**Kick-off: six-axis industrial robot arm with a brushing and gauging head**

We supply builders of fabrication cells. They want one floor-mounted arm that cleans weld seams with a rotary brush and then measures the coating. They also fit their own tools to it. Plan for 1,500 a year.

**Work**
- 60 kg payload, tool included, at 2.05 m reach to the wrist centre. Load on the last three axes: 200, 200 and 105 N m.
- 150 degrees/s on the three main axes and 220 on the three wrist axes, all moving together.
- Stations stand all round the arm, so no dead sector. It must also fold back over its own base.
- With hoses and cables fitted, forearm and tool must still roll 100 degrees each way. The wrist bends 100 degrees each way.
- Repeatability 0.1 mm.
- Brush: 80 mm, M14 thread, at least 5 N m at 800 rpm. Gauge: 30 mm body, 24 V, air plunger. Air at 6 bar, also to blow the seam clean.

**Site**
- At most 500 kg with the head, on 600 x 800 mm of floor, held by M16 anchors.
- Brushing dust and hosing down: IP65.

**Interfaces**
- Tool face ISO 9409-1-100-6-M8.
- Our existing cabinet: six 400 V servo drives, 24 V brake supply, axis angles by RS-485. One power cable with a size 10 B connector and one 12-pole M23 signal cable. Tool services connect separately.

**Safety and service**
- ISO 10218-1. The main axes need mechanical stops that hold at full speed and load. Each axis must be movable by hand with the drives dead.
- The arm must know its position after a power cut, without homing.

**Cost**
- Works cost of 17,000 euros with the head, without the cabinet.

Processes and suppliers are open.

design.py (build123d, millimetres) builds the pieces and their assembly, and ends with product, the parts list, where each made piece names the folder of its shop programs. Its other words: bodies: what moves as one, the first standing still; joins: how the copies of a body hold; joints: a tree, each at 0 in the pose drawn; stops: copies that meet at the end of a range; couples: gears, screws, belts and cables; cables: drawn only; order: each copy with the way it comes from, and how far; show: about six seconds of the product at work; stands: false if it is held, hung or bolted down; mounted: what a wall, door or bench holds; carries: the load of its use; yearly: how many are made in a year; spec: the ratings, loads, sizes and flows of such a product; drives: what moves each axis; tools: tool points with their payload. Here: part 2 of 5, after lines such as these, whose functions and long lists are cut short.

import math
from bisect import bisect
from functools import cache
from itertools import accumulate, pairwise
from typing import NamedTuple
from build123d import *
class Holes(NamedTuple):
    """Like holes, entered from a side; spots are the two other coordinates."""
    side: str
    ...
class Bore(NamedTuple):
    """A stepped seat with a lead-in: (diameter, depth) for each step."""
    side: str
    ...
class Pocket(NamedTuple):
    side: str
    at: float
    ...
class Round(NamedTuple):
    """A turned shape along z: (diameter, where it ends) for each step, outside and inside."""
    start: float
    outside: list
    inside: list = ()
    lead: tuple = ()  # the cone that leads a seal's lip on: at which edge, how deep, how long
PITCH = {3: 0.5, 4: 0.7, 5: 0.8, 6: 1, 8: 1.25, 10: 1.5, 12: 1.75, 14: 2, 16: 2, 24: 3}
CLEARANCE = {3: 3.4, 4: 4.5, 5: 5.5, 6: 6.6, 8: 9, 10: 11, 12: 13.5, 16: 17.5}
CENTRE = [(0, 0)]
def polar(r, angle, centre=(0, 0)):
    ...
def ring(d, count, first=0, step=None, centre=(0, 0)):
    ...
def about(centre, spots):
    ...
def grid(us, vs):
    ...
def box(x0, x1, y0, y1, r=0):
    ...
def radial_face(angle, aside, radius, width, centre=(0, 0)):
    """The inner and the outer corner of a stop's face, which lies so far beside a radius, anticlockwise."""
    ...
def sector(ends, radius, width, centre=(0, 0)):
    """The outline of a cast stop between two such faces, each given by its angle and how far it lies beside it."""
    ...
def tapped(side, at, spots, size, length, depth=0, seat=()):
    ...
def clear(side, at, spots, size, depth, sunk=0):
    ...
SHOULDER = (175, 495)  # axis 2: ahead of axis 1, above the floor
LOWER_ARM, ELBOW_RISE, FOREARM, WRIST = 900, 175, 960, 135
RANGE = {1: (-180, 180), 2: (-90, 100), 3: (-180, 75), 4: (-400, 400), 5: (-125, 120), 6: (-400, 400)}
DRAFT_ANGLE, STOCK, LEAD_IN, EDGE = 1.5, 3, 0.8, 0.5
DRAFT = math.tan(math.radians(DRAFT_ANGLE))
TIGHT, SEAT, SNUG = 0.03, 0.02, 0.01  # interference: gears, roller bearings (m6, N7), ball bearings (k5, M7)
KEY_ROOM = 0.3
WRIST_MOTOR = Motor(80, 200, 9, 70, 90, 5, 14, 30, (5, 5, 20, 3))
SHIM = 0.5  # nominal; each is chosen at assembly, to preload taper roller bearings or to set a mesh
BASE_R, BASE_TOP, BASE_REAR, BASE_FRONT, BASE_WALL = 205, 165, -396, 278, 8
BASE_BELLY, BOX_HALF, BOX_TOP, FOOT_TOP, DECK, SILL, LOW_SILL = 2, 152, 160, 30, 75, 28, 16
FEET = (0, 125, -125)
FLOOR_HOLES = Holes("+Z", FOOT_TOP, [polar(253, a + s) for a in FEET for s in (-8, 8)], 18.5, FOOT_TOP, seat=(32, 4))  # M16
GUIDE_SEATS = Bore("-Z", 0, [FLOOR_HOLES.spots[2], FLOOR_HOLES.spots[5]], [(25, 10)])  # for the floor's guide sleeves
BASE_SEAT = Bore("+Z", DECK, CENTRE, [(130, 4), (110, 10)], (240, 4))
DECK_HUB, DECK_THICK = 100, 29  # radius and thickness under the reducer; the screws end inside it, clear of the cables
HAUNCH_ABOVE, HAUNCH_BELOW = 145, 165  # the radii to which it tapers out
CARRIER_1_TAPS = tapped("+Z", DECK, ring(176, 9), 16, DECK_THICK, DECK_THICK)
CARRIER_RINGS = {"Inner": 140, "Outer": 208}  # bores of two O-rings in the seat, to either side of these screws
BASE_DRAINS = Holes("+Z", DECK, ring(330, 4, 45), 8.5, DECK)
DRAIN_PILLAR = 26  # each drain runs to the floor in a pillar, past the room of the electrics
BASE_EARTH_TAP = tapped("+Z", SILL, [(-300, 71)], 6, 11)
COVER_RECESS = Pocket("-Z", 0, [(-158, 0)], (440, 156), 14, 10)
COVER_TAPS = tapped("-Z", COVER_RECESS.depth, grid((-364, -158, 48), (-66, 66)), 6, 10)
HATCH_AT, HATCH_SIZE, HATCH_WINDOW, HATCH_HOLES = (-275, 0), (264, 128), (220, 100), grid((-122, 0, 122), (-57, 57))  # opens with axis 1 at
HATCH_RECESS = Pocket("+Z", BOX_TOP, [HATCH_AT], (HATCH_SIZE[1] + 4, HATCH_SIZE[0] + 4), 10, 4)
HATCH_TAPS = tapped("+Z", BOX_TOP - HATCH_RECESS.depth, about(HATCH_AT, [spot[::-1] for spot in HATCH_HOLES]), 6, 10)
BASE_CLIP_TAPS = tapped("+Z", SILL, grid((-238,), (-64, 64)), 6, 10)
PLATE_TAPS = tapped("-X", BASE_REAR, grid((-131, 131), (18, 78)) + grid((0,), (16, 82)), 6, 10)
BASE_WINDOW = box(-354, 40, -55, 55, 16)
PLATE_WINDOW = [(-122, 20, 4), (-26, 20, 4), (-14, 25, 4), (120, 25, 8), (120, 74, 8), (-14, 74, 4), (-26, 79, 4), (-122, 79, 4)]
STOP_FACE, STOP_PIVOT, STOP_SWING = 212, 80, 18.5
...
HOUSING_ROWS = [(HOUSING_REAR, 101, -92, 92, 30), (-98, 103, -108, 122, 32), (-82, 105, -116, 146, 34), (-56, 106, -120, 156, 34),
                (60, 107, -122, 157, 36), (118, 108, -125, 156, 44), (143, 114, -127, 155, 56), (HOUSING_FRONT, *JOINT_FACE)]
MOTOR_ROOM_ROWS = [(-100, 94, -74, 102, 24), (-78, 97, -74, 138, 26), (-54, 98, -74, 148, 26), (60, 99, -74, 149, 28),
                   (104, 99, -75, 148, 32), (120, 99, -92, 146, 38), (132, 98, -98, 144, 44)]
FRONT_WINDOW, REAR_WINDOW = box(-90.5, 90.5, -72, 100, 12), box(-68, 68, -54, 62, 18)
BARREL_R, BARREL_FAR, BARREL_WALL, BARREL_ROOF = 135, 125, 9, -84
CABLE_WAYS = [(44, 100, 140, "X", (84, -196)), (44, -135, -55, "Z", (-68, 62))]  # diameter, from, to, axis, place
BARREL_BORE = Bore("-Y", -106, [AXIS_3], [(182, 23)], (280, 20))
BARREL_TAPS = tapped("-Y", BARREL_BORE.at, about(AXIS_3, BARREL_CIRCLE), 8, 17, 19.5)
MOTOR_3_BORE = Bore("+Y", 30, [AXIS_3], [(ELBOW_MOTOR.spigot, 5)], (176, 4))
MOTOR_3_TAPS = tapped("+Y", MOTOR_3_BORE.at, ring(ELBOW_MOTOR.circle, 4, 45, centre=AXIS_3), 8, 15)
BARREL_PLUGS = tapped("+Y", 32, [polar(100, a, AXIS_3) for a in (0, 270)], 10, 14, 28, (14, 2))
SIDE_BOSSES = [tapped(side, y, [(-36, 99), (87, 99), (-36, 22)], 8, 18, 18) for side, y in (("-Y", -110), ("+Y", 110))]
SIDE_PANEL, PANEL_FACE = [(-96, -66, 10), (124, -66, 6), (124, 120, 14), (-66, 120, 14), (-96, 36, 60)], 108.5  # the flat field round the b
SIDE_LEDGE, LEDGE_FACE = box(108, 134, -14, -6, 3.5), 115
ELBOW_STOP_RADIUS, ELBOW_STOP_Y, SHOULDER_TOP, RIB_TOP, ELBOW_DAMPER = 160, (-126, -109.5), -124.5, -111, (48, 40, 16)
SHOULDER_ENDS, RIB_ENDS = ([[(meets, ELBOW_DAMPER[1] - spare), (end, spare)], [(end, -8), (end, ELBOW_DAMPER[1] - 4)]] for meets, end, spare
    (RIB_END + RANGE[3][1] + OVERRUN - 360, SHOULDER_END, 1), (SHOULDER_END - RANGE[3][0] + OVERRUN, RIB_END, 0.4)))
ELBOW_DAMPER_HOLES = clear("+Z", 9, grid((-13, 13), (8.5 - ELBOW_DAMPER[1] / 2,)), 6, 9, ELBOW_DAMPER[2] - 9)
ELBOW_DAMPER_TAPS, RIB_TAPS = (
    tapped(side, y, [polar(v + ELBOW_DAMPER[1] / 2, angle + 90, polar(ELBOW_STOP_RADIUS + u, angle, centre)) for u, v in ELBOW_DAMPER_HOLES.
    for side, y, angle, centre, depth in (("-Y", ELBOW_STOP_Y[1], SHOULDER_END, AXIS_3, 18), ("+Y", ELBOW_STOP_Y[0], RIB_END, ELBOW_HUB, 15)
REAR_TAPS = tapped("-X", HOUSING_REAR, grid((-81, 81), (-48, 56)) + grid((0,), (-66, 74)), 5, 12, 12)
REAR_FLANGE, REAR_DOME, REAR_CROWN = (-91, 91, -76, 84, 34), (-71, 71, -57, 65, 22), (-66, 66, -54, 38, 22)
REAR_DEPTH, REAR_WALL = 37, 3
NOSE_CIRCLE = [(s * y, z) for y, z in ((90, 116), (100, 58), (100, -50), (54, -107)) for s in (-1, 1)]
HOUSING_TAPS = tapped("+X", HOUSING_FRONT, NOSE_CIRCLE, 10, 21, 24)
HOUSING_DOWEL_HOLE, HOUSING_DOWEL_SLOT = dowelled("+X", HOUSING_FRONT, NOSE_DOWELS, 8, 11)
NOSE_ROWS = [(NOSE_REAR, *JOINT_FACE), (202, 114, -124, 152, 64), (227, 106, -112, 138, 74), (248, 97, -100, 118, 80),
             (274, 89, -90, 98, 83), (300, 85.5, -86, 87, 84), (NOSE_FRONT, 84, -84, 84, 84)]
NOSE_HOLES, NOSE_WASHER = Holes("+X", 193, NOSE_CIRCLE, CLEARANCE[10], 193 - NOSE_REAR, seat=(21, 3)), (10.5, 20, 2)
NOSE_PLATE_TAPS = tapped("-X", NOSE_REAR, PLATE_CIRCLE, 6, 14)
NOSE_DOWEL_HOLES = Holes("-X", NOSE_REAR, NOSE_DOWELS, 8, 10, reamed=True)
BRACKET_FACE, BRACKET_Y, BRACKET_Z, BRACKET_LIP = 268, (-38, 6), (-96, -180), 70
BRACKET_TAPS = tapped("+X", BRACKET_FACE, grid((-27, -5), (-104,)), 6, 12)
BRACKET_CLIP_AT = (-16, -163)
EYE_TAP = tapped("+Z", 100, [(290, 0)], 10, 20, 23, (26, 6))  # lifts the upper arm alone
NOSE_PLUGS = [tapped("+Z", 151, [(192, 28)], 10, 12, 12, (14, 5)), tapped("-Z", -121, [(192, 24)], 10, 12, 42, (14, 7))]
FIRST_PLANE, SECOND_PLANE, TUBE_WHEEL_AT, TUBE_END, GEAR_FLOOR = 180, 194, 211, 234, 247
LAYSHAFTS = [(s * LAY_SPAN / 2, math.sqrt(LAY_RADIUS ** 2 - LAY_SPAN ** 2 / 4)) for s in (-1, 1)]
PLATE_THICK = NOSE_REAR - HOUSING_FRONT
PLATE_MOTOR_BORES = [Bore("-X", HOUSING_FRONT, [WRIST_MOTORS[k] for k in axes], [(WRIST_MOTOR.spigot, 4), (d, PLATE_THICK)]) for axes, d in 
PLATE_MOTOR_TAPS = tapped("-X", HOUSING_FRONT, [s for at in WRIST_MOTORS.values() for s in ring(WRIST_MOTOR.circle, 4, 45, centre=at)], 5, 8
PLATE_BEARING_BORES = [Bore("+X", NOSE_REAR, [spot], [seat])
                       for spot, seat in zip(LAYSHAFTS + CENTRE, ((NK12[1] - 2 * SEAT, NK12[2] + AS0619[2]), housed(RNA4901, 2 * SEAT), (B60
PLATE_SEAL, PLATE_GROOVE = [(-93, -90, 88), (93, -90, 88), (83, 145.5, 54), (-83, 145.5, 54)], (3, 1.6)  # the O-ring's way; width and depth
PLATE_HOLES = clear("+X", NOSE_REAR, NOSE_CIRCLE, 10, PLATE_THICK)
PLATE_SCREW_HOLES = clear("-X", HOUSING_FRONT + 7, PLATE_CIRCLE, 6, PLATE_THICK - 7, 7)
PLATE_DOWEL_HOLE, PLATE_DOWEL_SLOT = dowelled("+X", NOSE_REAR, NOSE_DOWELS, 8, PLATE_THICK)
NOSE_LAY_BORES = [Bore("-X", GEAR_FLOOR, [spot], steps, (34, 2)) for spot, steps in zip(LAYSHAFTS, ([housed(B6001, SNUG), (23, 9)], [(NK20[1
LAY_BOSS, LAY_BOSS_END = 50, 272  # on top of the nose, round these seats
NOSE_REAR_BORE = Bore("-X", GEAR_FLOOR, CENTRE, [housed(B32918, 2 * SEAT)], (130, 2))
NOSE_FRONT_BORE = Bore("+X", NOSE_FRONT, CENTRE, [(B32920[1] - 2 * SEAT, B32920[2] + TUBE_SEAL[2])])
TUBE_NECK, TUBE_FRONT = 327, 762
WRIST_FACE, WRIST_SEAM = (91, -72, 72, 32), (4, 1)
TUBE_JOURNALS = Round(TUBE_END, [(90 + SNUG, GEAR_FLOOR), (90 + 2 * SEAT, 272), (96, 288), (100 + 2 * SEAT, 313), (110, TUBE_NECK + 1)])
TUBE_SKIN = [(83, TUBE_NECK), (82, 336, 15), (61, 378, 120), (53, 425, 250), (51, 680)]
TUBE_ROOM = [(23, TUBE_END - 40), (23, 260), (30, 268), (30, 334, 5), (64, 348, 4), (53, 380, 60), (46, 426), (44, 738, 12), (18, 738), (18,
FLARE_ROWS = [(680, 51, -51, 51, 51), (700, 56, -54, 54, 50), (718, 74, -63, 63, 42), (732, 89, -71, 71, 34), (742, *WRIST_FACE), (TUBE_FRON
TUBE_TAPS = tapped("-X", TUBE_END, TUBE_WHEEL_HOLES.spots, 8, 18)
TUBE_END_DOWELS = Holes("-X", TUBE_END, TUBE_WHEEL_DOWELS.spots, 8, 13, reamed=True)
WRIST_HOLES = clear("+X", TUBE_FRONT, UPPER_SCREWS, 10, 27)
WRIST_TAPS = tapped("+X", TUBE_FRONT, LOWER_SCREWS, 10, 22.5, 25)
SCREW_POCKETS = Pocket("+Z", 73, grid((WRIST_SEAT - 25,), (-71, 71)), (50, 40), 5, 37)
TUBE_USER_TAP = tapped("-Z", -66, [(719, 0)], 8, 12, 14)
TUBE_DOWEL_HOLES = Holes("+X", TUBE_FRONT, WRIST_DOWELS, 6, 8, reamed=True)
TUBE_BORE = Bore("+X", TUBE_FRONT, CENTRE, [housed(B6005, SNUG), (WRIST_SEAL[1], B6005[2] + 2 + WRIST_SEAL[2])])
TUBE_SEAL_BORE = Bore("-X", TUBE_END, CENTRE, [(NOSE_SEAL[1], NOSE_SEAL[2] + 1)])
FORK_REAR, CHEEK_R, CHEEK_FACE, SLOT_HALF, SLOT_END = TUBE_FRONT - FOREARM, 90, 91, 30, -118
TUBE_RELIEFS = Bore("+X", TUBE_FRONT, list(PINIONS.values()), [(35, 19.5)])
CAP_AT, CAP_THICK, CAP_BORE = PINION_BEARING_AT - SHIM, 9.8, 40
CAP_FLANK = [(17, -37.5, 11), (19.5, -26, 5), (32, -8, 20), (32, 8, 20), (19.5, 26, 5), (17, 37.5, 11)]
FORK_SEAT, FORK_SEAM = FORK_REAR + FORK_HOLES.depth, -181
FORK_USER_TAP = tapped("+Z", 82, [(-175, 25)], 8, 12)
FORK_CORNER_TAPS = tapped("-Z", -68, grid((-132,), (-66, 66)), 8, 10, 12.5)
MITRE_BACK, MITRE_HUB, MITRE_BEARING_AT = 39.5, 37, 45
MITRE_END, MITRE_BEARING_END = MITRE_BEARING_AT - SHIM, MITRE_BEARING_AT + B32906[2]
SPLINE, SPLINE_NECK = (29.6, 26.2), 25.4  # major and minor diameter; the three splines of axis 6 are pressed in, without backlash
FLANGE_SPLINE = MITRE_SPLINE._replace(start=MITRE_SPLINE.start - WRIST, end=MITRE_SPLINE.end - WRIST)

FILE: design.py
TOOL_FLANGE = Round(FLANGE_SPLINE.start, [(SPLINE[0] + SEAT, FLANGE_SPLINE.end), (SPLINE_NECK, MITRE_END + 0.1 - WRIST), (30 + SEAT, MITRE_BEARING_END + SHIM - WRIST),
                                          (MITRE_HUB, -70), (40, -38), (50 + SEAT, -21), (60, -12), (125, 0)], [(CLEARANCE[10], -41), (35, -6), (63, 0)])  # ISO 9409-1-100-6-M8
FLANGE_TAPS = tapped("+Z", 0, ring(100, 6), 8, 12, 12)
FLANGE_DOWEL_HOLE = Holes("+Z", 0, [(0, 50)], 8, 8, reamed=True)

# A dot on each side of each joint; the two stand in line at the axis's zero, where the turn counts are set
ZERO_MARKS = {name: [Holes(side, at, [spot], 3, 2.5) for side, at, spot in marks] for name, marks in {
    "base": [("+Y", 205.5, (0, 150))], "frame": [("+Y", FRAME_R, (0, 184)), ("-X", SHOULDER[0] - DRUM_R, (-22, SHOULDER[1]))],
    "lower arm": [("-X", -143, (-110, 0)), ("-X", -106, (ARM_PARTING, LOWER_ARM))], "elbow": [("-X", -132.5, (-96, AXIS_3[1]))],
    "nose": [("+Y", 84.5, (316, 0))], "tube": [("+Y", 80, (366, 0))], "fork": [("+Z", CHEEK_R, (0, 44))],
    "tilt": [("+Z", 62.5, (0, 18)), ("+Z", 62, (117, 0))], "flange": [("+Y", 62.5, (0, -10))]}.items()}

# ---------------------------------------------------------------- tool; x from the flange's face
ADAPTER_THICK, ADAPTER_FLAT, TOOL_SHEET = 14, 63, 8
ADAPTER = Round(-5, [(63 - 0.1, 0), (132, ADAPTER_THICK)], [(40, ADAPTER_THICK)])
ADAPTER_HOLES = clear("+Z", ADAPTER_THICK, FLANGE_TAPS.spots, 8, ADAPTER_THICK)
ADAPTER_DOWEL_HOLE = Holes("+Z", ADAPTER_THICK, FLANGE_DOWEL_HOLE.spots, 8, ADAPTER_THICK, reamed=True)
ADAPTER_TAPS = tapped("+X", ADAPTER_FLAT, grid((-14, 14), (7,)), 6, 10)
SHELF, SHELF_END, BRACKET_TOP, BRACKET_HALF, SPINDLE_AT = -72, 172, 66, 61, (117, 0)
BRACKET_CORNERS, BRACKET_BEND = (50, 15), 14  # of the upright, of the shelf; the inner radius
SPINDLE_PILOT, SPINDLE_CIRCLE = 50, ring(74, 4, 45)
NOZZLES, NOZZLE_HOLE = [(58, 44), (84, 47)], 10
NOZZLE_LENGTH, NOZZLE_INLET, NOZZLE_TURN = 34, (22, 14), -130  # the hose enters from the side, so far out and below the shelf; the jet points as the brush does
GAUGE_ARM = [(-4, -26, 4), (26, -26, 4), (26, 61, 6), (48, 72, 6), (45, 140, 10), (82, 170, 8), (116, 214, 6), (98, 226, 6),
             (74, 194, 6), (52, 190, 8), (6, 140, 10), (12, 76, 10), (-4, 56, 10)]
GAUGE_CLAMP_AT, GAUGE_LEAN = (101, 208), 33
ARBOR = Round(-109, [(14, -94), (11, -90), (27, 0)], [(0, -32), (16, 0)])  # M14 for the brush
ARBOR_AT, ARBOR_TAPS = SHELF - 6, tapped("+X", 13.5, grid((0,), (-9, -22)), 6, 7, 7)
ARBOR_PIN_HOLE = Holes("-Y", -13.5, [(0, -68)], 8, 27)
CLAMP_REACH = 30


# ---------------------------------------------------------------- sketches and features
def corners(points):
    """Each corner (x, y) or (x, y, radius) of a closed outline as (start, middle, end, centre) of its arc."""
    for k, corner in enumerate(points):
        p, a, b = (Vector(*q[:2]) for q in (corner, points[k - 1], points[(k + 1) % len(points)]))
        if len(corner) < 3:
            yield p, p, p, None
            continue
        u, v = (a - p).normalized(), (b - p).normalized()
        half, inward = math.acos(u.dot(v)) / 2, (u + v).normalized()
        centre = p + inward * (corner[2] / math.sin(half))
        yield p + u * (corner[2] / math.tan(half)), centre - inward * corner[2], p + v * (corner[2] / math.tan(half)), centre


def outline(points, plane=Plane.XY):
    """A sketch of straight lines and rounded corners."""
    arcs, edges = list(corners(points)), []
    for (start, middle, end, centre), following in zip(arcs, arcs[1:] + arcs[:1]):
        if centre is not None:
            edges.append(Edge.make_three_point_arc(start, middle, end))
        if (following[0] - end).length > 1e-6:
            edges.append(Edge.make_line(end, following[0]))
    face = Face(Wire(edges))
    return plane * (face if face.normal_at().Z > 0 else -face)


def spun(points, plane=Plane.XY):
    """A half section (radius, height), revolved about the plane's normal."""
    return plane * Solid.revolve(outline(points, Plane.XZ), 360, Axis.Z)


def across(side, at=0, spot=(0, 0)):
    """The work plane that looks toward side ("+X" ... "-Z"); spot gives the other two coordinates."""
    origin, normal, k = list(spot), [0, 0, 0], "XYZ".index(side[1])
    origin.insert(k, at)
    normal[k] = 1 if side[0] == "+" else -1
    return Plane(origin, x_dir=(0, 1, 0) if k == 0 else (1, 0, 0), z_dir=normal)


def rod(d, start, end, axis="Z", spot=(0, 0)):
    return Solid.make_cylinder(d / 2, abs(end - start), across("+" + axis, min(start, end), spot))


def prism(points, start, end, axis="Z"):
    """An outline in the two other coordinates, extruded along an axis."""
    way = across("+" + axis).z_dir
    sketch = outline(points, {"X": Plane.YZ, "Y": Plane.XZ, "Z": Plane.XY}[axis])
    return Solid.extrude(sketch.moved(Location(way * start)), way * (end - start))


def boss(d, side, at, spot, height, edge=1):
    """A round cast boss, d across at its top; tall ones have draft."""
    return spun([(0, 0), (d / 2, 0, edge), (d / 2 + 2 * height * DRAFT * (height > 15), -height), (0, -height)], across(side, at, spot))


def drafted(sketch, height, edge):
    """A sketch drawn from the parting with draft, its far edge rounded."""
    way = sketch.normal_at() * height
    solid = Solid.extrude(sketch, way)
    walls = [f for f in solid.faces() if abs(f.normal_at().dot(way.normalized())) < 0.5]
    solid = solid.draft(walls, Plane(sketch.center(), z_dir=way), DRAFT_ANGLE)
    return solid.fillet(edge, solid.faces().sort_by(Axis((0, 0, 0), way))[-1].edges()) if edge else solid


def oval(x, half, z0, z1, r, crown=12):
    """A section across X of eight arcs: four corners of radius r between four crowned sides."""
    high, mid, t = (z1 - z0) / 2, (z0 + z1) / 2, math.tan(math.radians(crown / 2))
    cy, cz = ((a - r - (b - r) * t) / (1 - t * t) for a, b in ((half, high), (high, half)))
    quarter = [(half, 0), *(polar(r, a, (cy, cz)) for a in (crown, 45, 90 - crown)), (0, high)]
    upper = quarter + [(-y, z) for y, z in quarter[-2:0:-1]]
    ring = [Vector(x, y, mid + z) for y, z in upper + [(-y, -z) for y, z in upper]]
    return Wire([Edge.make_three_point_arc(ring[k - 1], ring[k], ring[k + 1]) for k in range(0, 16, 2)])


def even(rows, count):
    """Rows at even steps, on curves that pass through the given ones and never overshoot them."""
    steps = [math.hypot(b[0] - a[0], max(abs(v - u) for u, v in zip(a[1:4], b[1:4]))) for a, b in pairwise(rows)]
    rates = [[(v - u) / h for u, v in zip(a, b)] for (a, b), h in zip(pairwise(rows), steps)]
    slopes = [rates[0], *([2 * p * q / (p + q) if p * q > 0 else 0 for p, q in zip(a, b)] for a, b in pairwise(rates)), rates[-1]]
    for i in range(count):
        s, k = i * sum(steps) / (count - 1), 0
        while k < len(steps) - 1 and s > steps[k]:
            s, k = s - steps[k], k + 1
        t, h = s / steps[k], steps[k]
        yield [(1 + 2 * t) * (1 - t) ** 2 * a + t * (1 - t) ** 2 * h * p + t * t * (3 - 2 * t) * b + t * t * (t - 1) * h * q
               for a, b, p, q in zip(rows[k], rows[k + 1], slopes[k], slopes[k + 1])]


def flow(rows, count=14):
    """A smooth solid along X through oval rows."""
    return Solid.make_loft([oval(*row) for row in even(rows, count)])


def arm_section(z, x0, x1, y0, y1, outer, inner):
    """The lower arm's section: two superellipses that lean in from the parting."""
    x, half, edges = (x0 + x1) / 2, (x1 - x0) / 2, []
    for high, power in ((y1 - ARM_PARTING, inner), (y0 - ARM_PARTING, outer)):
        lean, turns = min(2 * DRAFT * abs(high), 0.6 * half), [k * math.pi / 400 for k in range(401)]
        rise = [math.sin(t) ** (2 / power) if 0 < k < 400 else 0 for k, t in enumerate(turns)]
        fine = [Vector(x + (half - lean * r) * math.copysign(abs(math.cos(t)) ** (2 / power), math.cos(t)), ARM_PARTING + high * r, z)
                for t, r in zip(turns, rise)]
        run = [0, *accumulate((b - a).length for a, b in pairwise(fine))]
        spots = [(bisect(run, s := run[-1] * k / 12) - 1, s) for k in range(1, 12)]
        points = [fine[0], *(fine[i] + (fine[i + 1] - fine[i]) * ((s - run[i]) / (run[i + 1] - run[i])) for i, s in spots), fine[-1]]
        ways = [Vector(-lean, way * high, 0).normalized() * (run[-1] / 12) for way in (1, -1)]
        edges.append(Edge.make_spline(points, ways, parameters=list(range(13)), scale=False))
    return Wire(edges)


def hub_rows(row, way):
    """Rows that close the lower arm round a hub, from its tip inward."""
    z, x0, x1, y0, y1, outer, inner = row
    for f in (0.12, 0.2, 0.3, 0.4, 0.5, 0.6, 0.7, 0.8, 0.87, 0.93, 0.97, 0.99):
        thick = 1 - 1.3 * (1 - f) ** 4
        yield (z + way * x1 * math.sqrt(1 - f * f), x0 * f, x1 * f, *(ARM_PARTING + (y - ARM_PARTING) * thick for y in (y0, y1)), outer, inner)


def arc_recess(plane, radii, angles, depth):
    """A cast recess for an arc of screw heads; the plane is its floor."""
    wide, (r0, r1) = 1.5 * depth * DRAFT, radii
    section = outline([(r0, 0, 3), (r1, 0, 3), (r1 + wide, depth), (r0 - wide, depth)], Plane.XZ)
    return plane * Solid.revolve(section.rotate(Axis.Z, angles[0]), angles[1] - angles[0], Axis.Z)


def shell_rows(rows, wall):
    return [(z, x0 + wall, x1 - wall, y0 + wall, y1 - wall, *fullness) for z, x0, x1, y0, y1, *fullness in rows]


def mouths(feature, lift=0):
    """Where a feature's holes begin, or what lies so far above them."""
    return [across(feature.side, feature.at, spot).offset(lift).location for spot in feature.spots]


def cutter(feature):
    """What one hole, seat or pocket takes away, below z = 0."""
    if isinstance(feature, Pocket):
        u, v = feature.size
        return prism(box(-u / 2, u / 2, -v / 2, v / 2, feature.corner), -feature.depth, 1).rotate(Axis.Z, feature.turn)
    if isinstance(feature, Bore):
        steps, lead = feature.steps, LEAD_IN
    elif 0 < feature.thread < feature.depth:
        steps, lead = [(feature.d, feature.thread), (feature.d - PITCH[feature.d], feature.depth)], 0
    else:
        steps, lead = [(feature.d, feature.depth)], 0
    r = steps[0][0] / 2
    wide, high = feature.seat or (2 * (r + lead), 0.5)
    points = [(0, high), (wide / 2, high)] + [(wide / 2, 0)] * bool(feature.seat) + [(r + lead, 0)] * bool(lead or feature.seat) + [(r, -lead)] * bool(lead)
    for (d, depth), (following, _) in pairwise([*steps, (0, 0)]):
        points += [(d / 2, -depth), (following / 2, -depth)]
    return spun(points)


def cut(*features):
    """Machines holes, seats and pockets into the part that is being built."""
    for feature in features:
        with Locations(*mouths(feature)):
            add(cutter(feature), mode=Mode.SUBTRACT)


def contour(start, steps, way=1, lead=()):
    """The (radius, z) line of turned steps, outside (way 1) or inside (-1); edges are chamfered, but not those of grooves."""
    radii, levels, points = [d / 2 for d, _ in steps], [start, *(z for _, z in steps)], []
    narrow = [0 < k < len(radii) - 1 and levels[k + 1] - levels[k] < 3.5 and way * radii[k] < min(way * radii[k - 1], way * radii[k + 1])
              for k in range(len(radii))]
    for k, r in enumerate(radii):
        for other, z, inward in ((k - 1, levels[k], 1), (k + 1, levels[k + 1], -1)):
            proud = not 0 <= other < len(radii) or way * (r - radii[other]) > 1.5 * EDGE and not narrow[other]
            broken = r and proud and levels[k + 1] - levels[k] > 2 * EDGE
            deep, long = lead[1:] if z in lead[:1] else (EDGE, EDGE)
            points += [(r - way * deep, z), (r, z + inward * long)][::inward] if broken else [(r, z)]
    return points


def half_section(shape):
    """The sketch that a turned shape is revolved from."""
    inside = contour(shape.start, shape.inside or [(0, shape.outside[-1][1])], -1)
    return outline(contour(shape.start, shape.outside, lead=shape.lead) + inside[::-1], Plane.XZ)


def gap_angle(teeth, r):
    """Half the angle of a 20 degree involute tooth gap at radius r."""
    def involute(angle):
        return math.tan(angle) - angle
    base = teeth.module * teeth.count / 2 * math.cos(math.radians(20))
    return math.degrees((math.pi / 2 + teeth.thinned / teeth.module) / teeth.count - involute(math.radians(20)) + involute(math.acos(min(base / r, 1))))


def tooth_gaps(teeth):
    """The sketch of all that the hob takes away; a tooth stands on +x."""
    module, count = teeth[:2]
    pitch = module * count / 2
    root, out = pitch - 1.25 * module, pitch + 1.1 * module
    foot = max(pitch * math.cos(math.radians(20)), root + 0.3 * module)
    flank = [(r, gap_angle(teeth, r)) for r in (foot, (foot + out) / 2, out)]
    floor = flank[0][1] - math.degrees(0.2 * module / root)
    edges = []
    for k in range(count):
        middle = (k + 0.5) * 360 / count
        before, after = ([polar(r, middle + s * a) for r, a in flank] for s in (-1, 1))
        bottom = [before[0], polar(root, middle - floor), polar(root, middle + floor), after[0]]
        edges += [Edge.make_three_point_arc(*before[::-1]), *(Edge.make_line(a, b) for a, b in pairwise(bottom)),
                  Edge.make_three_point_arc(*after), Edge.make_line(after[2], polar(out, middle + 360 / count - flank[2][1]))]
    return Plane.XY.offset(teeth.start) * Face(Wire.make_circle(out + 2), [Wire(edges)])


def splined_bore(teeth, major, minor):
    """The sketch of what the broach takes from a hub that sits tight on these teeth."""
    half, edges = 180 / teeth.count, []
    flank = [(d / 2, half - gap_angle(teeth._replace(set_to=2 * (teeth.thinned + TIGHT)), d / 2)) for d in (minor, (minor + major) / 2, major)]
    for middle in range(0, 2 * teeth.count, 2):
        before, after = ([polar(r, middle * half + s * a) for r, a in flank] for s in (-1, 1))
        edges += [Edge.make_three_point_arc(*before), Edge.make_three_point_arc(before[2], polar(major / 2, middle * half), after[2]), Edge.make_three_point_arc(*after[::-1]),
                  Edge.make_three_point_arc(after[0], polar(minor / 2, (middle + 1) * half), polar(minor / 2, (middle + 2) * half - flank[0][1]))]
    return Face(Wire(edges))


def meshed(driver_at, driver_angle, driver, at, driven):
    """The angle at which a gear's teeth fall into those of its mate."""
    line = math.degrees(math.atan2(at[1] - driver_at[1], at[0] - driver_at[0]))
    return line + 180 + (180 - (driver_angle - line) * driver.teeth.count) / driven.teeth.count


def keyway(key, bore, start, end):
    width, height, _, sunk = key
    return prism(box(0, bore / 2 + height - sunk + KEY_ROOM, -width / 2, width / 2), start, end)


def both_ways(points, near, far, edge):
    """An outline in x and z, drafted to either side of a parting at y = 0."""
    sketch = outline(points, Plane.XZ)
    return [drafted(sketch, near, edge), drafted(sketch, -far, edge)]


# ---------------------------------------------------------------- base
@cache
def base_body():
    with BuildPart() as body:
        revolve(outline([(0, BASE_BELLY), (BASE_R + 5, BASE_BELLY), (BASE_R, BASE_TOP, 6), (BASE_R - 13, BASE_TOP, 3),
                         (BASE_R - 16, DECK - 5, 8), (HAUNCH_ABOVE, DECK - 5, 40), (118, DECK - 1), (116, DECK + STOCK), (0, DECK + STOCK)], Plane.XZ))
        belly = Plane.XY.offset(BASE_BELLY)
        add(drafted(outline(box(BASE_REAR - 5, -196, -BOX_HALF, BOX_HALF, 14), belly), BOX_TOP - BASE_BELLY, 10))
        add(drafted(outline(box(-230, -120, -BOX_HALF, BOX_HALF, 14), belly), BOX_TOP - BASE_BELLY, 10) - rod(2 * BASE_R - 12, 0, BASE_TOP))
        add(prism([(BASE_REAR - 12, 80), (-340, BOX_TOP + 4), (BASE_REAR - 12, BOX_TOP + 4)], -200, 200, "Y"), mode=Mode.SUBTRACT)
        add(drafted(outline(box(160, STOP_FACE + 6, -88, 88, 8), belly), 150, 4) - rod(2 * BASE_R - 12, 0, BASE_TOP))
        add(drafted(outline(STOP_RIB, belly), STOP_RIB_TOP - BASE_BELLY, 2))
        add(drafted(outline(centred((SIDE_PLATE[0] + 12, 16), (SIDE_PLATE_AT[0], 3 - BOX_HALF), 5), belly), 104, 2))
        foot = drafted(outline(box(150, BASE_FRONT, -62, 62, 22), belly), FOOT_TOP, 4)
        sole = drafted(outline(box(214, BASE_FRONT - 2, -60, 60, 20), belly), -BASE_BELLY - STOCK, 0)
        add([shape.rotate(Axis.Z, angle) for angle in FEET for shape in (foot, sole)])
    return body.part


@cache
def base_core():
    floor, half = BASE_BELLY + BASE_WALL, BOX_HALF - BASE_WALL - 3
    with BuildPart() as core:
        revolve(outline([(0, floor), (BASE_R - 5, floor, 5), (BASE_R - 5, DECK - 15, 5), (HAUNCH_BELOW, DECK - 15, 40), (DECK_HUB, DECK - DECK_THICK, 20),
                         (38, DECK - DECK_THICK, 10), (38, DECK + STOCK), (0, DECK + STOCK)], Plane.XZ))
        side = [(BASE_REAR + 15, floor, 4), (-130, floor), (-130, BOX_TOP - BASE_WALL), (-339, BOX_TOP - BASE_WALL, 8), (BASE_REAR + 15, 99, 8)]
        add(prism(side, -half, half, "Y") - rod(2 * BASE_R - 10, DECK - 15.5, BASE_TOP) - rod(2 * HAUNCH_BELOW, 0, DECK))
        for angle in FEET:  # a rib to each foot
            add(prism(box(100, BASE_R, -5, 5), 0, DECK).rotate(Axis.Z, angle), mode=Mode.SUBTRACT)
        add(prism(box(BASE_REAR, -148, -86, 86, 18), 0, SILL), mode=Mode.SUBTRACT)
        add(prism(box(BASE_REAR, 70, -86, 86, 18), 0, LOW_SILL), mode=Mode.SUBTRACT)  # the cables' slack loops lie over it
        add([boss(18, "+Z", SILL, spot, 14, 3) for spot in COVER_TAPS.spots[-2:]], mode=Mode.SUBTRACT)
        add(prism(box(BASE_REAR, -130, -BOX_HALF, BOX_HALF), BOX_TOP - 21, BOX_TOP), mode=Mode.SUBTRACT)
        add(prism(centred(HATCH_WINDOW[::-1], HATCH_AT, 6), BOX_TOP - 25, BOX_TOP))
        add(prism(BASE_WINDOW, BASE_BELLY, 30))
        add(prism(PLATE_WINDOW, BASE_REAR - 6, BASE_REAR + 25, "X"))
        add(prism(centred(SIDE_WINDOW, SIDE_PLATE_AT, 8), -BOX_HALF - 6, 1 - half, "Y"))
        add([rod(DRAIN_PILLAR, 0, DECK, "Z", spot) for spot in BASE_DRAINS.spots], mode=Mode.SUBTRACT)
    return core.part


def make_base():
    with BuildPart() as base:
        add(base_body())
        add(base_core(), mode=Mode.SUBTRACT)
        split(bisect_by=Plane.XY)
        split(bisect_by=across("+X", BASE_REAR))
        cut(COVER_RECESS, COVER_TAPS, FLOOR_HOLES, GUIDE_SEATS, BASE_SEAT, SLEEVE_PIN_SEAT, CARRIER_1_TAPS, BASE_DRAINS)
        cut(HATCH_RECESS, HATCH_TAPS, BASE_CLIP_TAPS, PLATE_TAPS, STOP_PAD, STOP_SPIGOT_SEAT, STOP_PIVOT_TAP, BASE_BUFFER_TAPS)
        cut(BASE_EARTH_TAP, SIDE_PAD, SIDE_PLATE_TAPS, *ZERO_MARKS["base"])
        add([ring_groove(bore, 3, Plane.XY.offset(DECK)) for bore in CARRIER_RINGS.values()], mode=Mode.SUBTRACT)
        with Locations(*mouths(STOP_SPIGOT_SEAT, -STOP_SPIGOT_SEAT.depth)):  # the drill's point
            Cone(0, STOP_SPIGOT_SEAT.d / 2, 0.3 * STOP_SPIGOT_SEAT.d, align=(Align.CENTER, Align.CENTER, Align.MAX), mode=Mode.SUBTRACT)
    return base.part


def flat(thickness, edge, holes=(), windows=()):
    """A piece of sheet: its outline, round holes as (diameter, spots), and windows."""
    with BuildPart() as sheet:
        with BuildSketch():
            add(outline(edge))
            for window in windows:
                add(outline(window), mode=Mode.SUBTRACT)
            for d, spots in holes:
                with Locations(*spots):
                    Circle(d / 2, mode=Mode.SUBTRACT)
        extrude(amount=thickness)
    return sheet.part


def centred(size, at=(0, 0), r=0):
    return box(at[0] - size[0] / 2, at[0] + size[0] / 2, at[1] - size[1] / 2, at[1] + size[1] / 2, r)


def bow(centre, r, start, end, way):
    """Corners that round into an arc, from the edge of a slit at one angle to that of a slit at another."""
    trim = way * math.degrees(math.asin(GROMMET_SLIT / 2 / r))
    first, step = start + trim, (end - start - 2 * trim) / 8
    middle = [(*polar(r / math.cos(math.radians(step)), first + k * step, centre), r - 0.02) for k in (1, 3, 5, 7)]
    return [polar(r, first, centre), *middle, polar(r, end - trim, centre)]


def grommet(bore):
    """A ring round a bundle, slit on one side."""
    return GROMMET, bow((0, 0), (BUNDLE - GROMMET_SQUEEZE) / 2, -90, -450, -1) + bow((0, 0), (bore + GROMMET_SQUEEZE) / 2, -90, 270, 1)


COVER_EDGE, PLATE_EDGE = centred((436, 152), COVER_RECESS.spots[0], 12), box(-140, 140, 7, 91, 8)
FLATS = {
    "base_cover": (COVER_SHEET, COVER_EDGE, [(CLEARANCE[6], COVER_TAPS.spots)]),
    "hatch": (SHEET, centred(HATCH_SIZE, r=8), [(CLEARANCE[6], HATCH_HOLES), (STANDOFF_HOLE, about(MEASURING_AT, MEASURING_HOLES) + about(BATTERY_AT, BATTERY_HOLES))]),
    "hatch_gasket": (GASKET, centred(HATCH_SIZE, r=8), [(CLEARANCE[6], HATCH_HOLES)], [centred(HATCH_WINDOW, r=6)]),
    "base_gasket": (GASKET, COVER_EDGE, [(CLEARANCE[6], COVER_TAPS.spots)], [BASE_WINDOW]),
    "connector_plate": (SHEET, PLATE_EDGE, [(CLEARANCE[6], PLATE_TAPS.spots), (STANDOFF_HOLE, about(BRAKE_AT, BRAKE_HOLES)),
                                            (BUTTON_HOLE, about(BRAKE_AT, BUTTONS)), (SIGNAL_CUTOUT, [SIGNAL_AT]),
                                            (CLEARANCE[3], about(SIGNAL_AT, SIGNAL_HOLES) + about(POWER_AT, POWER_HOLES)),
                                            (EARTH_HOLE, [EARTH_AT])], [centred(POWER_CUTOUT, POWER_AT, 3)]),
    "plate_gasket": (GASKET, PLATE_EDGE, [(CLEARANCE[6], PLATE_TAPS.spots)], [PLATE_WINDOW]),
    "side_plate": (SHEET, centred(SIDE_PLATE, r=8), [(CLEARANCE[6], SIDE_PLATE_HOLES), (SIGNAL_CUTOUT, TOOL_SOCKETS), (NOZZLE_HOLE + 0.5, AIR_UNIONS),
                                                     (CLEARANCE[3], [s for at in TOOL_SOCKETS for s in about(at, SIGNAL_HOLES)])]),
    "side_gasket": (GASKET, centred(SIDE_PLATE, r=8), [(CLEARANCE[6], SIDE_PLATE_HOLES)], [centred(SIDE_WINDOW, r=8)]),
    "button_guard": (TOOL_SHEET, centred(BUTTON_GUARD, r=5)),
    "rear_gasket": (GASKET, box(*REAR_FLANGE), [(CLEARANCE[5], REAR_TAPS.spots)], [REAR_WINDOW]),
    "elbow_grommet": grommet(CABLE_WAYS[1][0]),
    "stop_pin": (STOP_PIN_THICK, STOP_PIN_FLANK + [(-u, v, r) for u, v, r in STOP_PIN_FLANK[::-1]], [(STOP_BUSH.outside[1][0] + 0.5, CENTRE)]),
    "pinion_cap": (CAP_THICK, CAP_FLANK + [(-u, v, r) for u, v, r in CAP_FLANK[::-1]], [(CAP_BORE, CENTRE)]),
    "gauge_arm": (TOOL_SHEET, GAUGE_ARM, [(CLEARANCE[6], [(x, z) for z, x in ADAPTER_TAPS.spots])]),
    "measuring_board": (BOARD, centred(MEASURING_BOARD), [(3.2, MEASURING_HOLES)]),
    "brake_board": (BOARD, centred(BRAKE_BOARD), [(3.2, BRAKE_HOLES)]),
}


def make_base_cover():
    return flat(*FLATS["base_cover"])


def make_base_gasket():
    return flat(*FLATS["base_gasket"])


def make_hatch():
    return flat(*FLATS["hatch"])


def make_hatch_gasket():
    return flat(*FLATS["hatch_gasket"])


def make_connector_plate():
    return flat(*FLATS["connector_plate"])


def make_plate_gasket():
    return flat(*FLATS["plate_gasket"])


def make_side_plate():
    return flat(*FLATS["side_plate"])


def make_side_gasket():
    return flat(*FLATS["side_gasket"])


GUARD_HOLES = [Holes("+Z", TOOL_SHEET, BUTTONS, FINGER_HOLE, TOOL_SHEET), clear("+Z", TOOL_SHEET, BRAKE_HOLES, 3, TOOL_SHEET)]


def make_button_guard():
    with BuildPart() as guard:
        add(flat(*FLATS["button_guard"]))
        cut(*GUARD_HOLES)
    return guard.part


def make_measuring_board():
    return flat(*FLATS["measuring_board"])


def make_brake_board():
    return flat(*FLATS["brake_board"])


def turned(shape, *features):
    with BuildPart() as piece:
        revolve(half_section(shape))
        cut(*features)
    return piece.part


def make_cable_sleeve():
    return turned(CABLE_SLEEVE, SLEEVE_PIN_HOLE)


def make_sleeve_grommet():
    r, (brim, thick), depth = (GROMMET_SEAT + GROMMET_SQUEEZE) / 2, GROMMET_BRIM, FRAME_TOP - GROMMET_AT
    with BuildPart() as bung:
        revolve(outline([(0, -depth), (r - depth * DRAFT, -depth, 2), (r, 0), (brim / 2, 0), (brim / 2 - thick * DRAFT, thick, 2), (0, thick)], Plane.XZ))
        cut(*(Holes("+Z", thick, [spot], d, thick + depth) for name, bundle in BUNDLES.items() for d, spot in zip(bundle.sizes, GROMMET_HOLES[name])))
    return bung.part


def make_stop_pin():
    return flat(*FLATS["stop_pin"])


def make_stop_bush():
    return turned(STOP_BUSH)

# ---------------------------------------------------------------- frame
@cache
def frame_body():
    """Parted at y = 0; the foot's top falls and its underside rises away from there."""
    low, fall = FRAME_UNDER - 6, 220 * DRAFT
    with BuildPart() as body:
        revolve(outline([(0, low - 5), (FRAME_R, low - 5), (FRAME_R, 222, 30), (FRAME_R - 22, FRAME_TOP + 3), (0, FRAME_TOP + 3)], Plane.XZ))
        add(prism(MOTOR_LUG, 200, FRAME_TOP + 2) & prism([(0, 204), (220, 204 + fall), (220, 300), (-220, 300), (-220, 204 + fall)], -250, 0, "X"))
        add(prism([(0, low), (220, low + 4.5), (220, FRAME_TOP - fall), (0, FRAME_TOP), (-220, FRAME_TOP - fall), (-220, low + 4.5)], -250, 250, "X"), mode=Mode.INTERSECT)
        add(both_ways(NECK, 33, DRUM_FAR - 4, 6))
        add(both_ways(TOP_LUG, 22, 46, 5))
        add([half for points, width in STOP_LUG for half in both_ways(points, width, width, 0)])
        add([boss(22, "-Y", FRAME_PACK_TAPS.at, spot, 80) for spot in FRAME_PACK_TAPS.spots])
        for angle, way, end, back in zip(LUG_ANGLES, (-1, 1), RANGE[2][::-1], ABUTMENT_BACKS):
            face = radial_face(angle - end + way * OVERRUN, way * (SHOULDER_DAMPER[2] + STOP_Y[1] * DRAFT), STOP_RADIUS, SHOULDER_DAMPER[0] + 6, SHOULDER)
            add(both_ways(face + back, -STOP_Y[0], 5, 1.5))
        add(spun([(0, DRUM_NEAR), (DRUM_R - 1, DRUM_NEAR, 4), (DRUM_R, 0), (DRUM_R - 2, DRUM_FAR, 18), (110, DRUM_FAR + 3, 6),
                  (104, MOTOR_2_FACE + STOCK), (0, MOTOR_2_FACE + STOCK)], across("+Y", 0, SHOULDER)))
        pocket = [(78, 256, 10), (204, 256, 10), (210, 205, 8), (247, 228, 20), (290, 318, 8), (175, 290, 150), (78, 312, 10)]
        add(drafted(outline(pocket, Plane.XZ.offset(-DRUM_FAR)), DRUM_FAR - 1, 4), mode=Mode.SUBTRACT)
    return body.part


@cache
def frame_cores():
    """The gear chambers of axes 1 and 2, and the two arcs for screw heads."""
    r1, r2, seat = FRAME_BORE.steps[0][0] / 2 - STOCK, DRUM_BORE.steps[0][0] / 2 - STOCK, DRUM_BORE.at - STOCK
    rim1, rim2, inside, back = FRAME_BORE.seat[0] / 2 - STOCK, DRUM_BORE.seat[0] / 2 - STOCK, DRUM_R - DRUM_WALL - 1, DRUM_FAR - DRUM_WALL + 1
    gears = spun([(0, FRAME_UNDER - 10), (rim1, FRAME_UNDER - 10), (rim1, FRAME_SEAT - STOCK), (r1, FRAME_SEAT - STOCK), (r1, GEAR_ROOF, 5),
                  (45, GEAR_ROOF), (45, GROMMET_AT, 2), (GROMMET_SEAT / 2, GROMMET_AT), (GROMMET_SEAT / 2, FRAME_TOP + 1), (0, FRAME_TOP + 1)])
    drum = spun([(0, DRUM_NEAR - 1), (rim2, DRUM_NEAR - 1), (rim2, seat), (r2, seat), (r2, 17), (inside, 17, 5), (inside, back, 10),
                 (55, back + 2), (55, MOTOR_2_FACE + STOCK + 1), (0, MOTOR_2_FACE + STOCK + 1)], across("+Y", 0, SHOULDER))
    arcs = [arc_recess(Plane.XY.offset(FRAME_HOLES.at + 2), (147, 173), (first - 5, first + 15 * count - 10), 38) for first, count in FRAME_ARCS]
    return [gears, drum, *arcs]


def make_frame():
    with BuildPart() as frame:
        add(frame_body())
        add(frame_cores(), mode=Mode.SUBTRACT)
        split(bisect_by=Plane.XY.offset(FRAME_UNDER))
        cut(FRAME_BORE, SLEEVE_SEAL_BORE, FRAME_HOLES, MOTOR_1_BORE, MOTOR_1_TAPS, FRAME_PLUGS, FRAME_CLIP_TAPS)
        with Locations(Pos(*MOTOR_1_AT) * Rot(0, 0, MOTOR_1_ANGLE)):
            cut(MOTOR_1_SEAT)
        cut(DRUM_BORE, DRUM_TAPS, MOTOR_2_BORE, MOTOR_2_TAPS, DRUM_PLUGS, FRAME_TOOLING, FRAME_PACK_TAPS, *ZERO_MARKS["frame"])
    return frame.part


# ---------------------------------------------------------------- lower arm
def arm_loft(rows):
    closed = [*hub_rows(rows[0], -1), *rows, *reversed(list(hub_rows(rows[-1], 1)))]
    return Solid.make_loft([arm_section(*row) for row in even(closed, 44)])


HUBS = ((HUB_2_BORE, HUB_2_HOLES, HUB_2_ARC), (HUB_3_BORE, HUB_3_HOLES, HUB_3_ARC))


@cache
def arm_body():
    with BuildPart() as body:
        add(arm_loft(ARM_ROWS))
        add([boss(bore.seat[0] - 8, "+Y", bore.at + STOCK, bore.spots[0], 20, 1) for bore, _, _ in HUBS])
        add([boss(22, "-Y", tap.at, tap.spots[0], 12) for tap in ARM_BOSSES + CLAMP_BOSSES])
        add(drafted(outline(sector(list(zip(LUG_ANGLES, (-STOCK, STOCK))), STOP_RADIUS, SHOULDER_DAMPER[0] + 4), Plane.XZ.offset(80)), -80 - STOP_Y[1], 2))
        for ends, top in zip(RIB_ENDS, (RIB_TOP, ELBOW_STOP_Y[0])):
            add(drafted(outline(sector(ends, ELBOW_STOP_RADIUS, ELBOW_DAMPER[0] + 2, ELBOW_HUB), Plane.XZ.offset(-ARM_PARTING)), ARM_PARTING - top, 1.5))
    return body.part


def hub_recesses():
    return [arc_recess(across("-Y", holes.at - 2, bore.spots[0]), *arc, 80) for bore, holes, arc in HUBS]


def arm_windows():
    """The windows, drawn on outward: they are the core's prints."""
    return ([drafted(outline(w, Plane.XZ.offset(15 - ARM_PARTING)), 65, 0) for w in OUTER_WINDOWS]
            + [drafted(outline(w, Plane.XZ.offset(5 - ARM_PARTING)), -height, 0) for w, height in zip(INNER_WINDOWS, (95, 50))])


@cache
def arm_core():
    with BuildPart() as core:
        add(arm_loft(shell_rows(ARM_ROWS, ARM_WALL)))
        for bore, holes, ((inner, outer), (start, end)) in HUBS:
            hub, r, floor = across("+Y", 0, bore.spots[0]), inner - ARM_WALL - 2, holes.at - 2
            add(spun([(0, bore.at), (outer + 22, bore.at), (outer + 8, floor, 4), (r + 4, floor, 3), (r - 6, bore.at - 14, 4), (0, bore.at - 14)], hub), mode=Mode.SUBTRACT)
            wall = outline(box(r, outer + 30, 50, 220), Plane.XZ).rotate(Axis.Z, start - 500 / inner)
            add(across("-Y", 0, bore.spots[0]) * Solid.revolve(wall, end - start + 1000 / inner, Axis.Z), mode=Mode.SUBTRACT)
        add([prism(box(-150, 150, LUG_RIB[1], 0), z - LUG_RIB[0] / 2, z + LUG_RIB[0] / 2) for z in LUG_RIBS], mode=Mode.SUBTRACT)
        add(prism(sector(RIB_ENDS[1], ELBOW_STOP_RADIUS, ELBOW_DAMPER[0], ELBOW_HUB), ARM_PARTING + 2, 0, "Y"), mode=Mode.SUBTRACT)
        add(arm_windows())
    return core.part


HELD_BOSSES = [ARM_BOSSES[0], CLAMP_BOSSES[0], *ARM_BOSSES[2:]]
ARM_TOOLING = [Holes("+Y", y, tap.spots, 8 - PITCH[8], 90) for y, tap in zip((STOP_Y[1], -60, -60, -60), HELD_BOSSES)]  # for clamping, in line with these bosses


def make_lower_arm():
    with BuildPart() as arm:
        add(arm_body())
        add(hub_recesses(), mode=Mode.SUBTRACT)
        add(arm_core(), mode=Mode.SUBTRACT)
        cut(HUB_2_BORE, HUB_3_BORE, HUB_2_HOLES, HUB_3_HOLES, *HUB_VENTS, *ARM_BOSSES, *CLAMP_BOSSES, *ARM_TOOLING)
        cut(ARM_EARTH_TAP, RIB_TAPS, *ZERO_MARKS["lower arm"])
        with Locations(*LUG_FACES):
            cut(LUG_SEAT, LUG_TAPS)
    return arm.part


def damper(size, holes):
    with BuildPart() as block:
        extrude(outline(centred(size)), size[2])
        cut(holes)
    return block.part


def make_shoulder_damper():
    return damper(SHOULDER_DAMPER, SHOULDER_DAMPER_HOLES)


# ---------------------------------------------------------------- elbow housing
@cache
def housing_body():
    with BuildPart() as body:
        add(flow(HOUSING_ROWS, 24))
        near = BARREL_BORE.at - STOCK
        add(spun([(0, near), (BARREL_R - 3, near), (BARREL_R, 0), (BARREL_R - 3, BARREL_FAR, 4), (0, BARREL_FAR)], across("+Y", 0, AXIS_3)))
        add(both_ways(SIDE_PANEL, PANEL_FACE, PANEL_FACE, 2.5))
        add(drafted(outline(SIDE_LEDGE, Plane.XZ.offset(100)), LEDGE_FACE - 100, 2))
        add([boss(20, taps.side, taps.at, spot, 14) for taps in SIDE_BOSSES for spot in taps.spots])
        for ends, top, wider in zip(SHOULDER_ENDS, (SHOULDER_TOP, ELBOW_STOP_Y[1]), (22, 18)):  # they run on inward, into the barrel
            add(drafted(outline(sector(ends, ELBOW_STOP_RADIUS - 9, ELBOW_DAMPER[0] + wider, AXIS_3), Plane.XZ.offset(50)), -top - 50, 2))
        split(bisect_by=across("-X", HOUSING_FRONT))
    return body.part


@cache
def housing_cores():
    """The room of the four motors, and the oil chamber of reducer 3."""
    axis, r, seat = across("+Y", 0, AXIS_3), BARREL_R - BARREL_WALL, MOTOR_3_BORE.at + STOCK
    below, wall = prism(box(-200, 200, -400, BARREL_ROOF), -200, 200, "Y"), BARREL_BORE.at + BARREL_BORE.steps[0][1] - 0.5
    with BuildPart() as motors:
        add(flow(MOTOR_ROOM_ROWS, 20))
        add(prism(FRONT_WINDOW, HOUSING_FRONT - WRIST_MOTOR.length - 6, HOUSING_FRONT + 8, "X"))
        add(rod(240, -120, wall, "Y", AXIS_3), mode=Mode.SUBTRACT)
        add(prism(REAR_WINDOW, HOUSING_REAR, -90, "X"))
        add(spun([(0, seat), (r - 2, seat, 5), (r - 2, BARREL_FAR + 1), (0, BARREL_FAR + 1)], axis) & below)
        add([rod(*way) for way in CABLE_WAYS])
    mouth = BARREL_BORE.steps[0][0] / 2 - STOCK
    oil = spun([(0, -110), (mouth, -110), (mouth, wall), (r, wall, 5), (r, 6, 5), (45, 6), (45, seat), (0, seat)], axis) & below.moved(Pos(0, 0, 1))
    return [motors.part, oil]


def make_elbow_housing():
    with BuildPart() as housing:
        add(housing_body())
        for core in housing_cores():
            add(core, mode=Mode.SUBTRACT)
        cut(BARREL_BORE, BARREL_TAPS, MOTOR_3_BORE, MOTOR_3_TAPS, BARREL_PLUGS, *SIDE_BOSSES)
        cut(ELBOW_DAMPER_TAPS, REAR_TAPS, HOUSING_TAPS, HOUSING_DOWEL_HOLE, HOUSING_DOWEL_SLOT, *ZERO_MARKS["elbow"])
    return housing.part


def make_elbow_damper():
    return damper(ELBOW_DAMPER, ELBOW_DAMPER_HOLES)


def make_elbow_grommet():
    return flat(*FLATS["elbow_grommet"])


def rear_dome(wall):
    """The rear cover's dome, or with a wall the room in it."""
    def section(y0, y1, z0, z1, r, height):
        return outline(box(y0 + wall, y1 - wall, z0 + wall, z1 - 1.2 * wall, r - wall), Plane.XY.offset(height))
    with BuildPart() as dome:
        loft([section(*REAR_DOME, 0), section(*REAR_CROWN, REAR_DEPTH)], ruled=True)
        if wall:
            split(bisect_by=Plane.XY.offset(REAR_DEPTH - wall), keep=Keep.BOTTOM)
        fillet(dome.faces().sort_by(Axis.Z)[-1].edges(), 9 - wall)
    return dome.part


def rear_room():
    """The room in and under the rear cover; its mouth is rounded, so that the wall stays even"""
    with BuildPart() as room:
        extrude(outline(box(*REAR_FLANGE)), -REAR_WALL)
        add(rear_dome(REAR_WALL))
        fillet(room.faces().filter_by(Plane.XY).sort_by(Axis.Z)[1].inner_wires()[0].edges(), 1.5 * REAR_WALL)
    return room.part


def make_rear_cover():
    with BuildPart() as cover:
        extrude(outline(box(*REAR_FLANGE)), REAR_WALL)
        add(rear_dome(0))
        fillet(cover.faces().filter_by(Plane.XY).sort_by(Axis.Z)[1].inner_wires()[0].edges(), REAR_WALL / 2)
        add(rear_room(), mode=Mode.SUBTRACT)
        cut(clear("+Z", REAR_WALL, REAR_TAPS.spots, 5, REAR_WALL))
    return cover.part


def make_rear_gasket():
    return flat(*FLATS["rear_gasket"])


def make_motor_plate():
    with BuildPart() as plate:
        extrude(Face(oval(HOUSING_FRONT, *JOINT_FACE)), PLATE_THICK, dir=(1, 0, 0))
        cut(*PLATE_MOTOR_BORES, PLATE_MOTOR_TAPS, *PLATE_BEARING_BORES, PLATE_HOLES, PLATE_SCREW_HOLES, PLATE_DOWEL_HOLE, PLATE_DOWEL_SLOT)
        outer, inner = (outline(PLATE_SEAL).outer_wire().offset_2d(s * PLATE_GROOVE[0] / 2) for s in (1, -1))
        extrude(Plane.YZ.offset(NOSE_REAR) * Face(outer, [inner]), PLATE_GROOVE[1], dir=(-1, 0, 0), mode=Mode.SUBTRACT)
    return plate.part


@cache
def nose_body():
    with BuildPart() as body:
        add(flow(NOSE_ROWS))
        add(drafted(outline(box(BRACKET_Y[0] - 1, BRACKET_Y[1] + 1, -115, -70, 6), Plane.YZ.offset(200)), BRACKET_FACE - 200, 0))
        add(drafted(outline(box(-17, 17, 60, EYE_TAP.at + 4, 5), Plane.YZ.offset(240)), 68, 2))
        add([boss(LAY_BOSS, "+X", LAY_BOSS_END, spot, 40, 10) for spot in LAYSHAFTS])
        floor = NOSE_HOLES.at + 1.5
        pocket = Solid.make_loft([outline([(-r, -r, r - 2), (40, -r - 4), (40, r + 4), (-r, r, r - 2)], Plane.XY.offset(z)).wire() for r, z in ((11.5, 0), (15, 80))], ruled=True)
        for y, z in NOSE_CIRCLE:
            outward = math.degrees(math.atan2(z - max(-55, min(z, 80)), y - math.copysign(40, y)))
            add(across("+X", floor, (y, z)) * pocket.rotate(Axis.Z, outward), mode=Mode.SUBTRACT)
    return body.part


@cache
def nose_core():
    start, floor = NOSE_REAR - STOCK, GEAR_FLOOR - 1
    with BuildPart() as core:
        add(spun([(0, start), (85, start), (85, floor, 2), (58, floor), (58, 280), (65, 284), (65, 291), (67, 291), (67, NOSE_FRONT + STOCK),
                  (0, NOSE_FRONT + STOCK)], across("+X")))
        for spot in LAYSHAFTS:
            add(spun([(0, start), (49.5, start), (49.5, TUBE_WHEEL_AT + 1, 2), (19.5, TUBE_WHEEL_AT + 1), (19.5, floor), (0, floor)], across("+X", 0, spot)))
    return core.part


def make_nose():
    with BuildPart() as nose:
        add(nose_body())
        add(nose_core(), mode=Mode.SUBTRACT)
        cut(NOSE_REAR_BORE, NOSE_FRONT_BORE, *NOSE_LAY_BORES, NOSE_HOLES, NOSE_PLATE_TAPS, NOSE_DOWEL_HOLES, BRACKET_TAPS, EYE_TAP, *NOSE_PLUGS, *ZERO_MARKS["nose"])
    return nose.part


def make_harness_bracket():
    top, bottom = BRACKET_Z
    with BuildPart() as bracket:
        add(prism([(0, top), (0, bottom + SHEET, SHEET), (-BRACKET_LIP, bottom + SHEET), (-BRACKET_LIP, bottom), (SHEET, bottom, 2 * SHEET), (SHEET, top)], *BRACKET_Y, "Y"))
        cut(clear("+X", SHEET, [*BRACKET_TAPS.spots, BRACKET_CLIP_AT], 6, SHEET))
    return bracket.part


# ---------------------------------------------------------------- forearm and wrist
def seam(x):
    """A cast vee round the wrist: one marks the joint, and one the front of the fork's flange."""
    (half, bottom, top, r), (wide, deep) = WRIST_FACE, WRIST_SEAM
    rows = [oval(x + along, half + out, bottom - out, top + out, r + out) for along, out in ((-wide, deep), (0, -deep), (wide, deep))]
    return rod(3 * half, x - 0.9 * wide, x + 0.9 * wide, "X") - Solid.make_loft(rows, ruled=True)


@cache
def tube_body():
    with BuildPart() as body:
        add(spun([(0, TUBE_NECK), *TUBE_SKIN, (0, FLARE_ROWS[0][0])], across("+X")))
        add(flow(FLARE_ROWS))
        add(seam(TUBE_FRONT), mode=Mode.SUBTRACT)
        mark = outline(box(TUBE_NECK + 6, 384, 40, 80, 6))  # pad for the zero mark
        add([drafted(mark, 18, 3), drafted(mark, -18, 3)])
        add(boss(20, "-Z", TUBE_USER_TAP.at, TUBE_USER_TAP.spots[0], 12))
    return body.part


def tube_core():
    return spun([(0, TUBE_ROOM[0][1]), *TUBE_ROOM, (0, TUBE_ROOM[-1][1])], across("+X"))


def make_forearm_tube():
    with BuildPart() as tube:
        add(tube_body())
        revolve(across("+X") * half_section(TUBE_JOURNALS), Axis.X)
        add(tube_core(), mode=Mode.SUBTRACT)
        cut(TUBE_TAPS, TUBE_END_DOWELS, TUBE_SEAL_BORE, TUBE_BORE, TUBE_RELIEFS, TUBE_DOWEL_HOLES)
        cut(SCREW_POCKETS, WRIST_HOLES, WRIST_TAPS, TUBE_USER_TAP, *ZERO_MARKS["tube"])
    return tube.part


@cache
def fork_body():
    with BuildPart() as body:
        extrude(Face(oval(FORK_REAR, *WRIST_FACE)), -FORK_REAR - 20, dir=(1, 0, 0))
        add([seam(x) for x in (FORK_REAR, FORK_SEAM)], mode=Mode.SUBTRACT)
        face = CHEEK_FACE + STOCK
        add(spun([(0, -face), (CHEEK_R, -face), (CHEEK_R, -SLOT_HALF, 6), (74, -SLOT_HALF), (74, SLOT_HALF), (CHEEK_R, SLOT_HALF, 6),
                  (CHEEK_R, face), (0, face)], across("+Y")))
        add(boss(22, "+Z", FORK_USER_TAP.at, FORK_USER_TAP.spots[0], 16))
        add([boss(18, "-Z", FORK_CORNER_TAPS.at, spot, 14) for spot in FORK_CORNER_TAPS.spots])
    return body.part
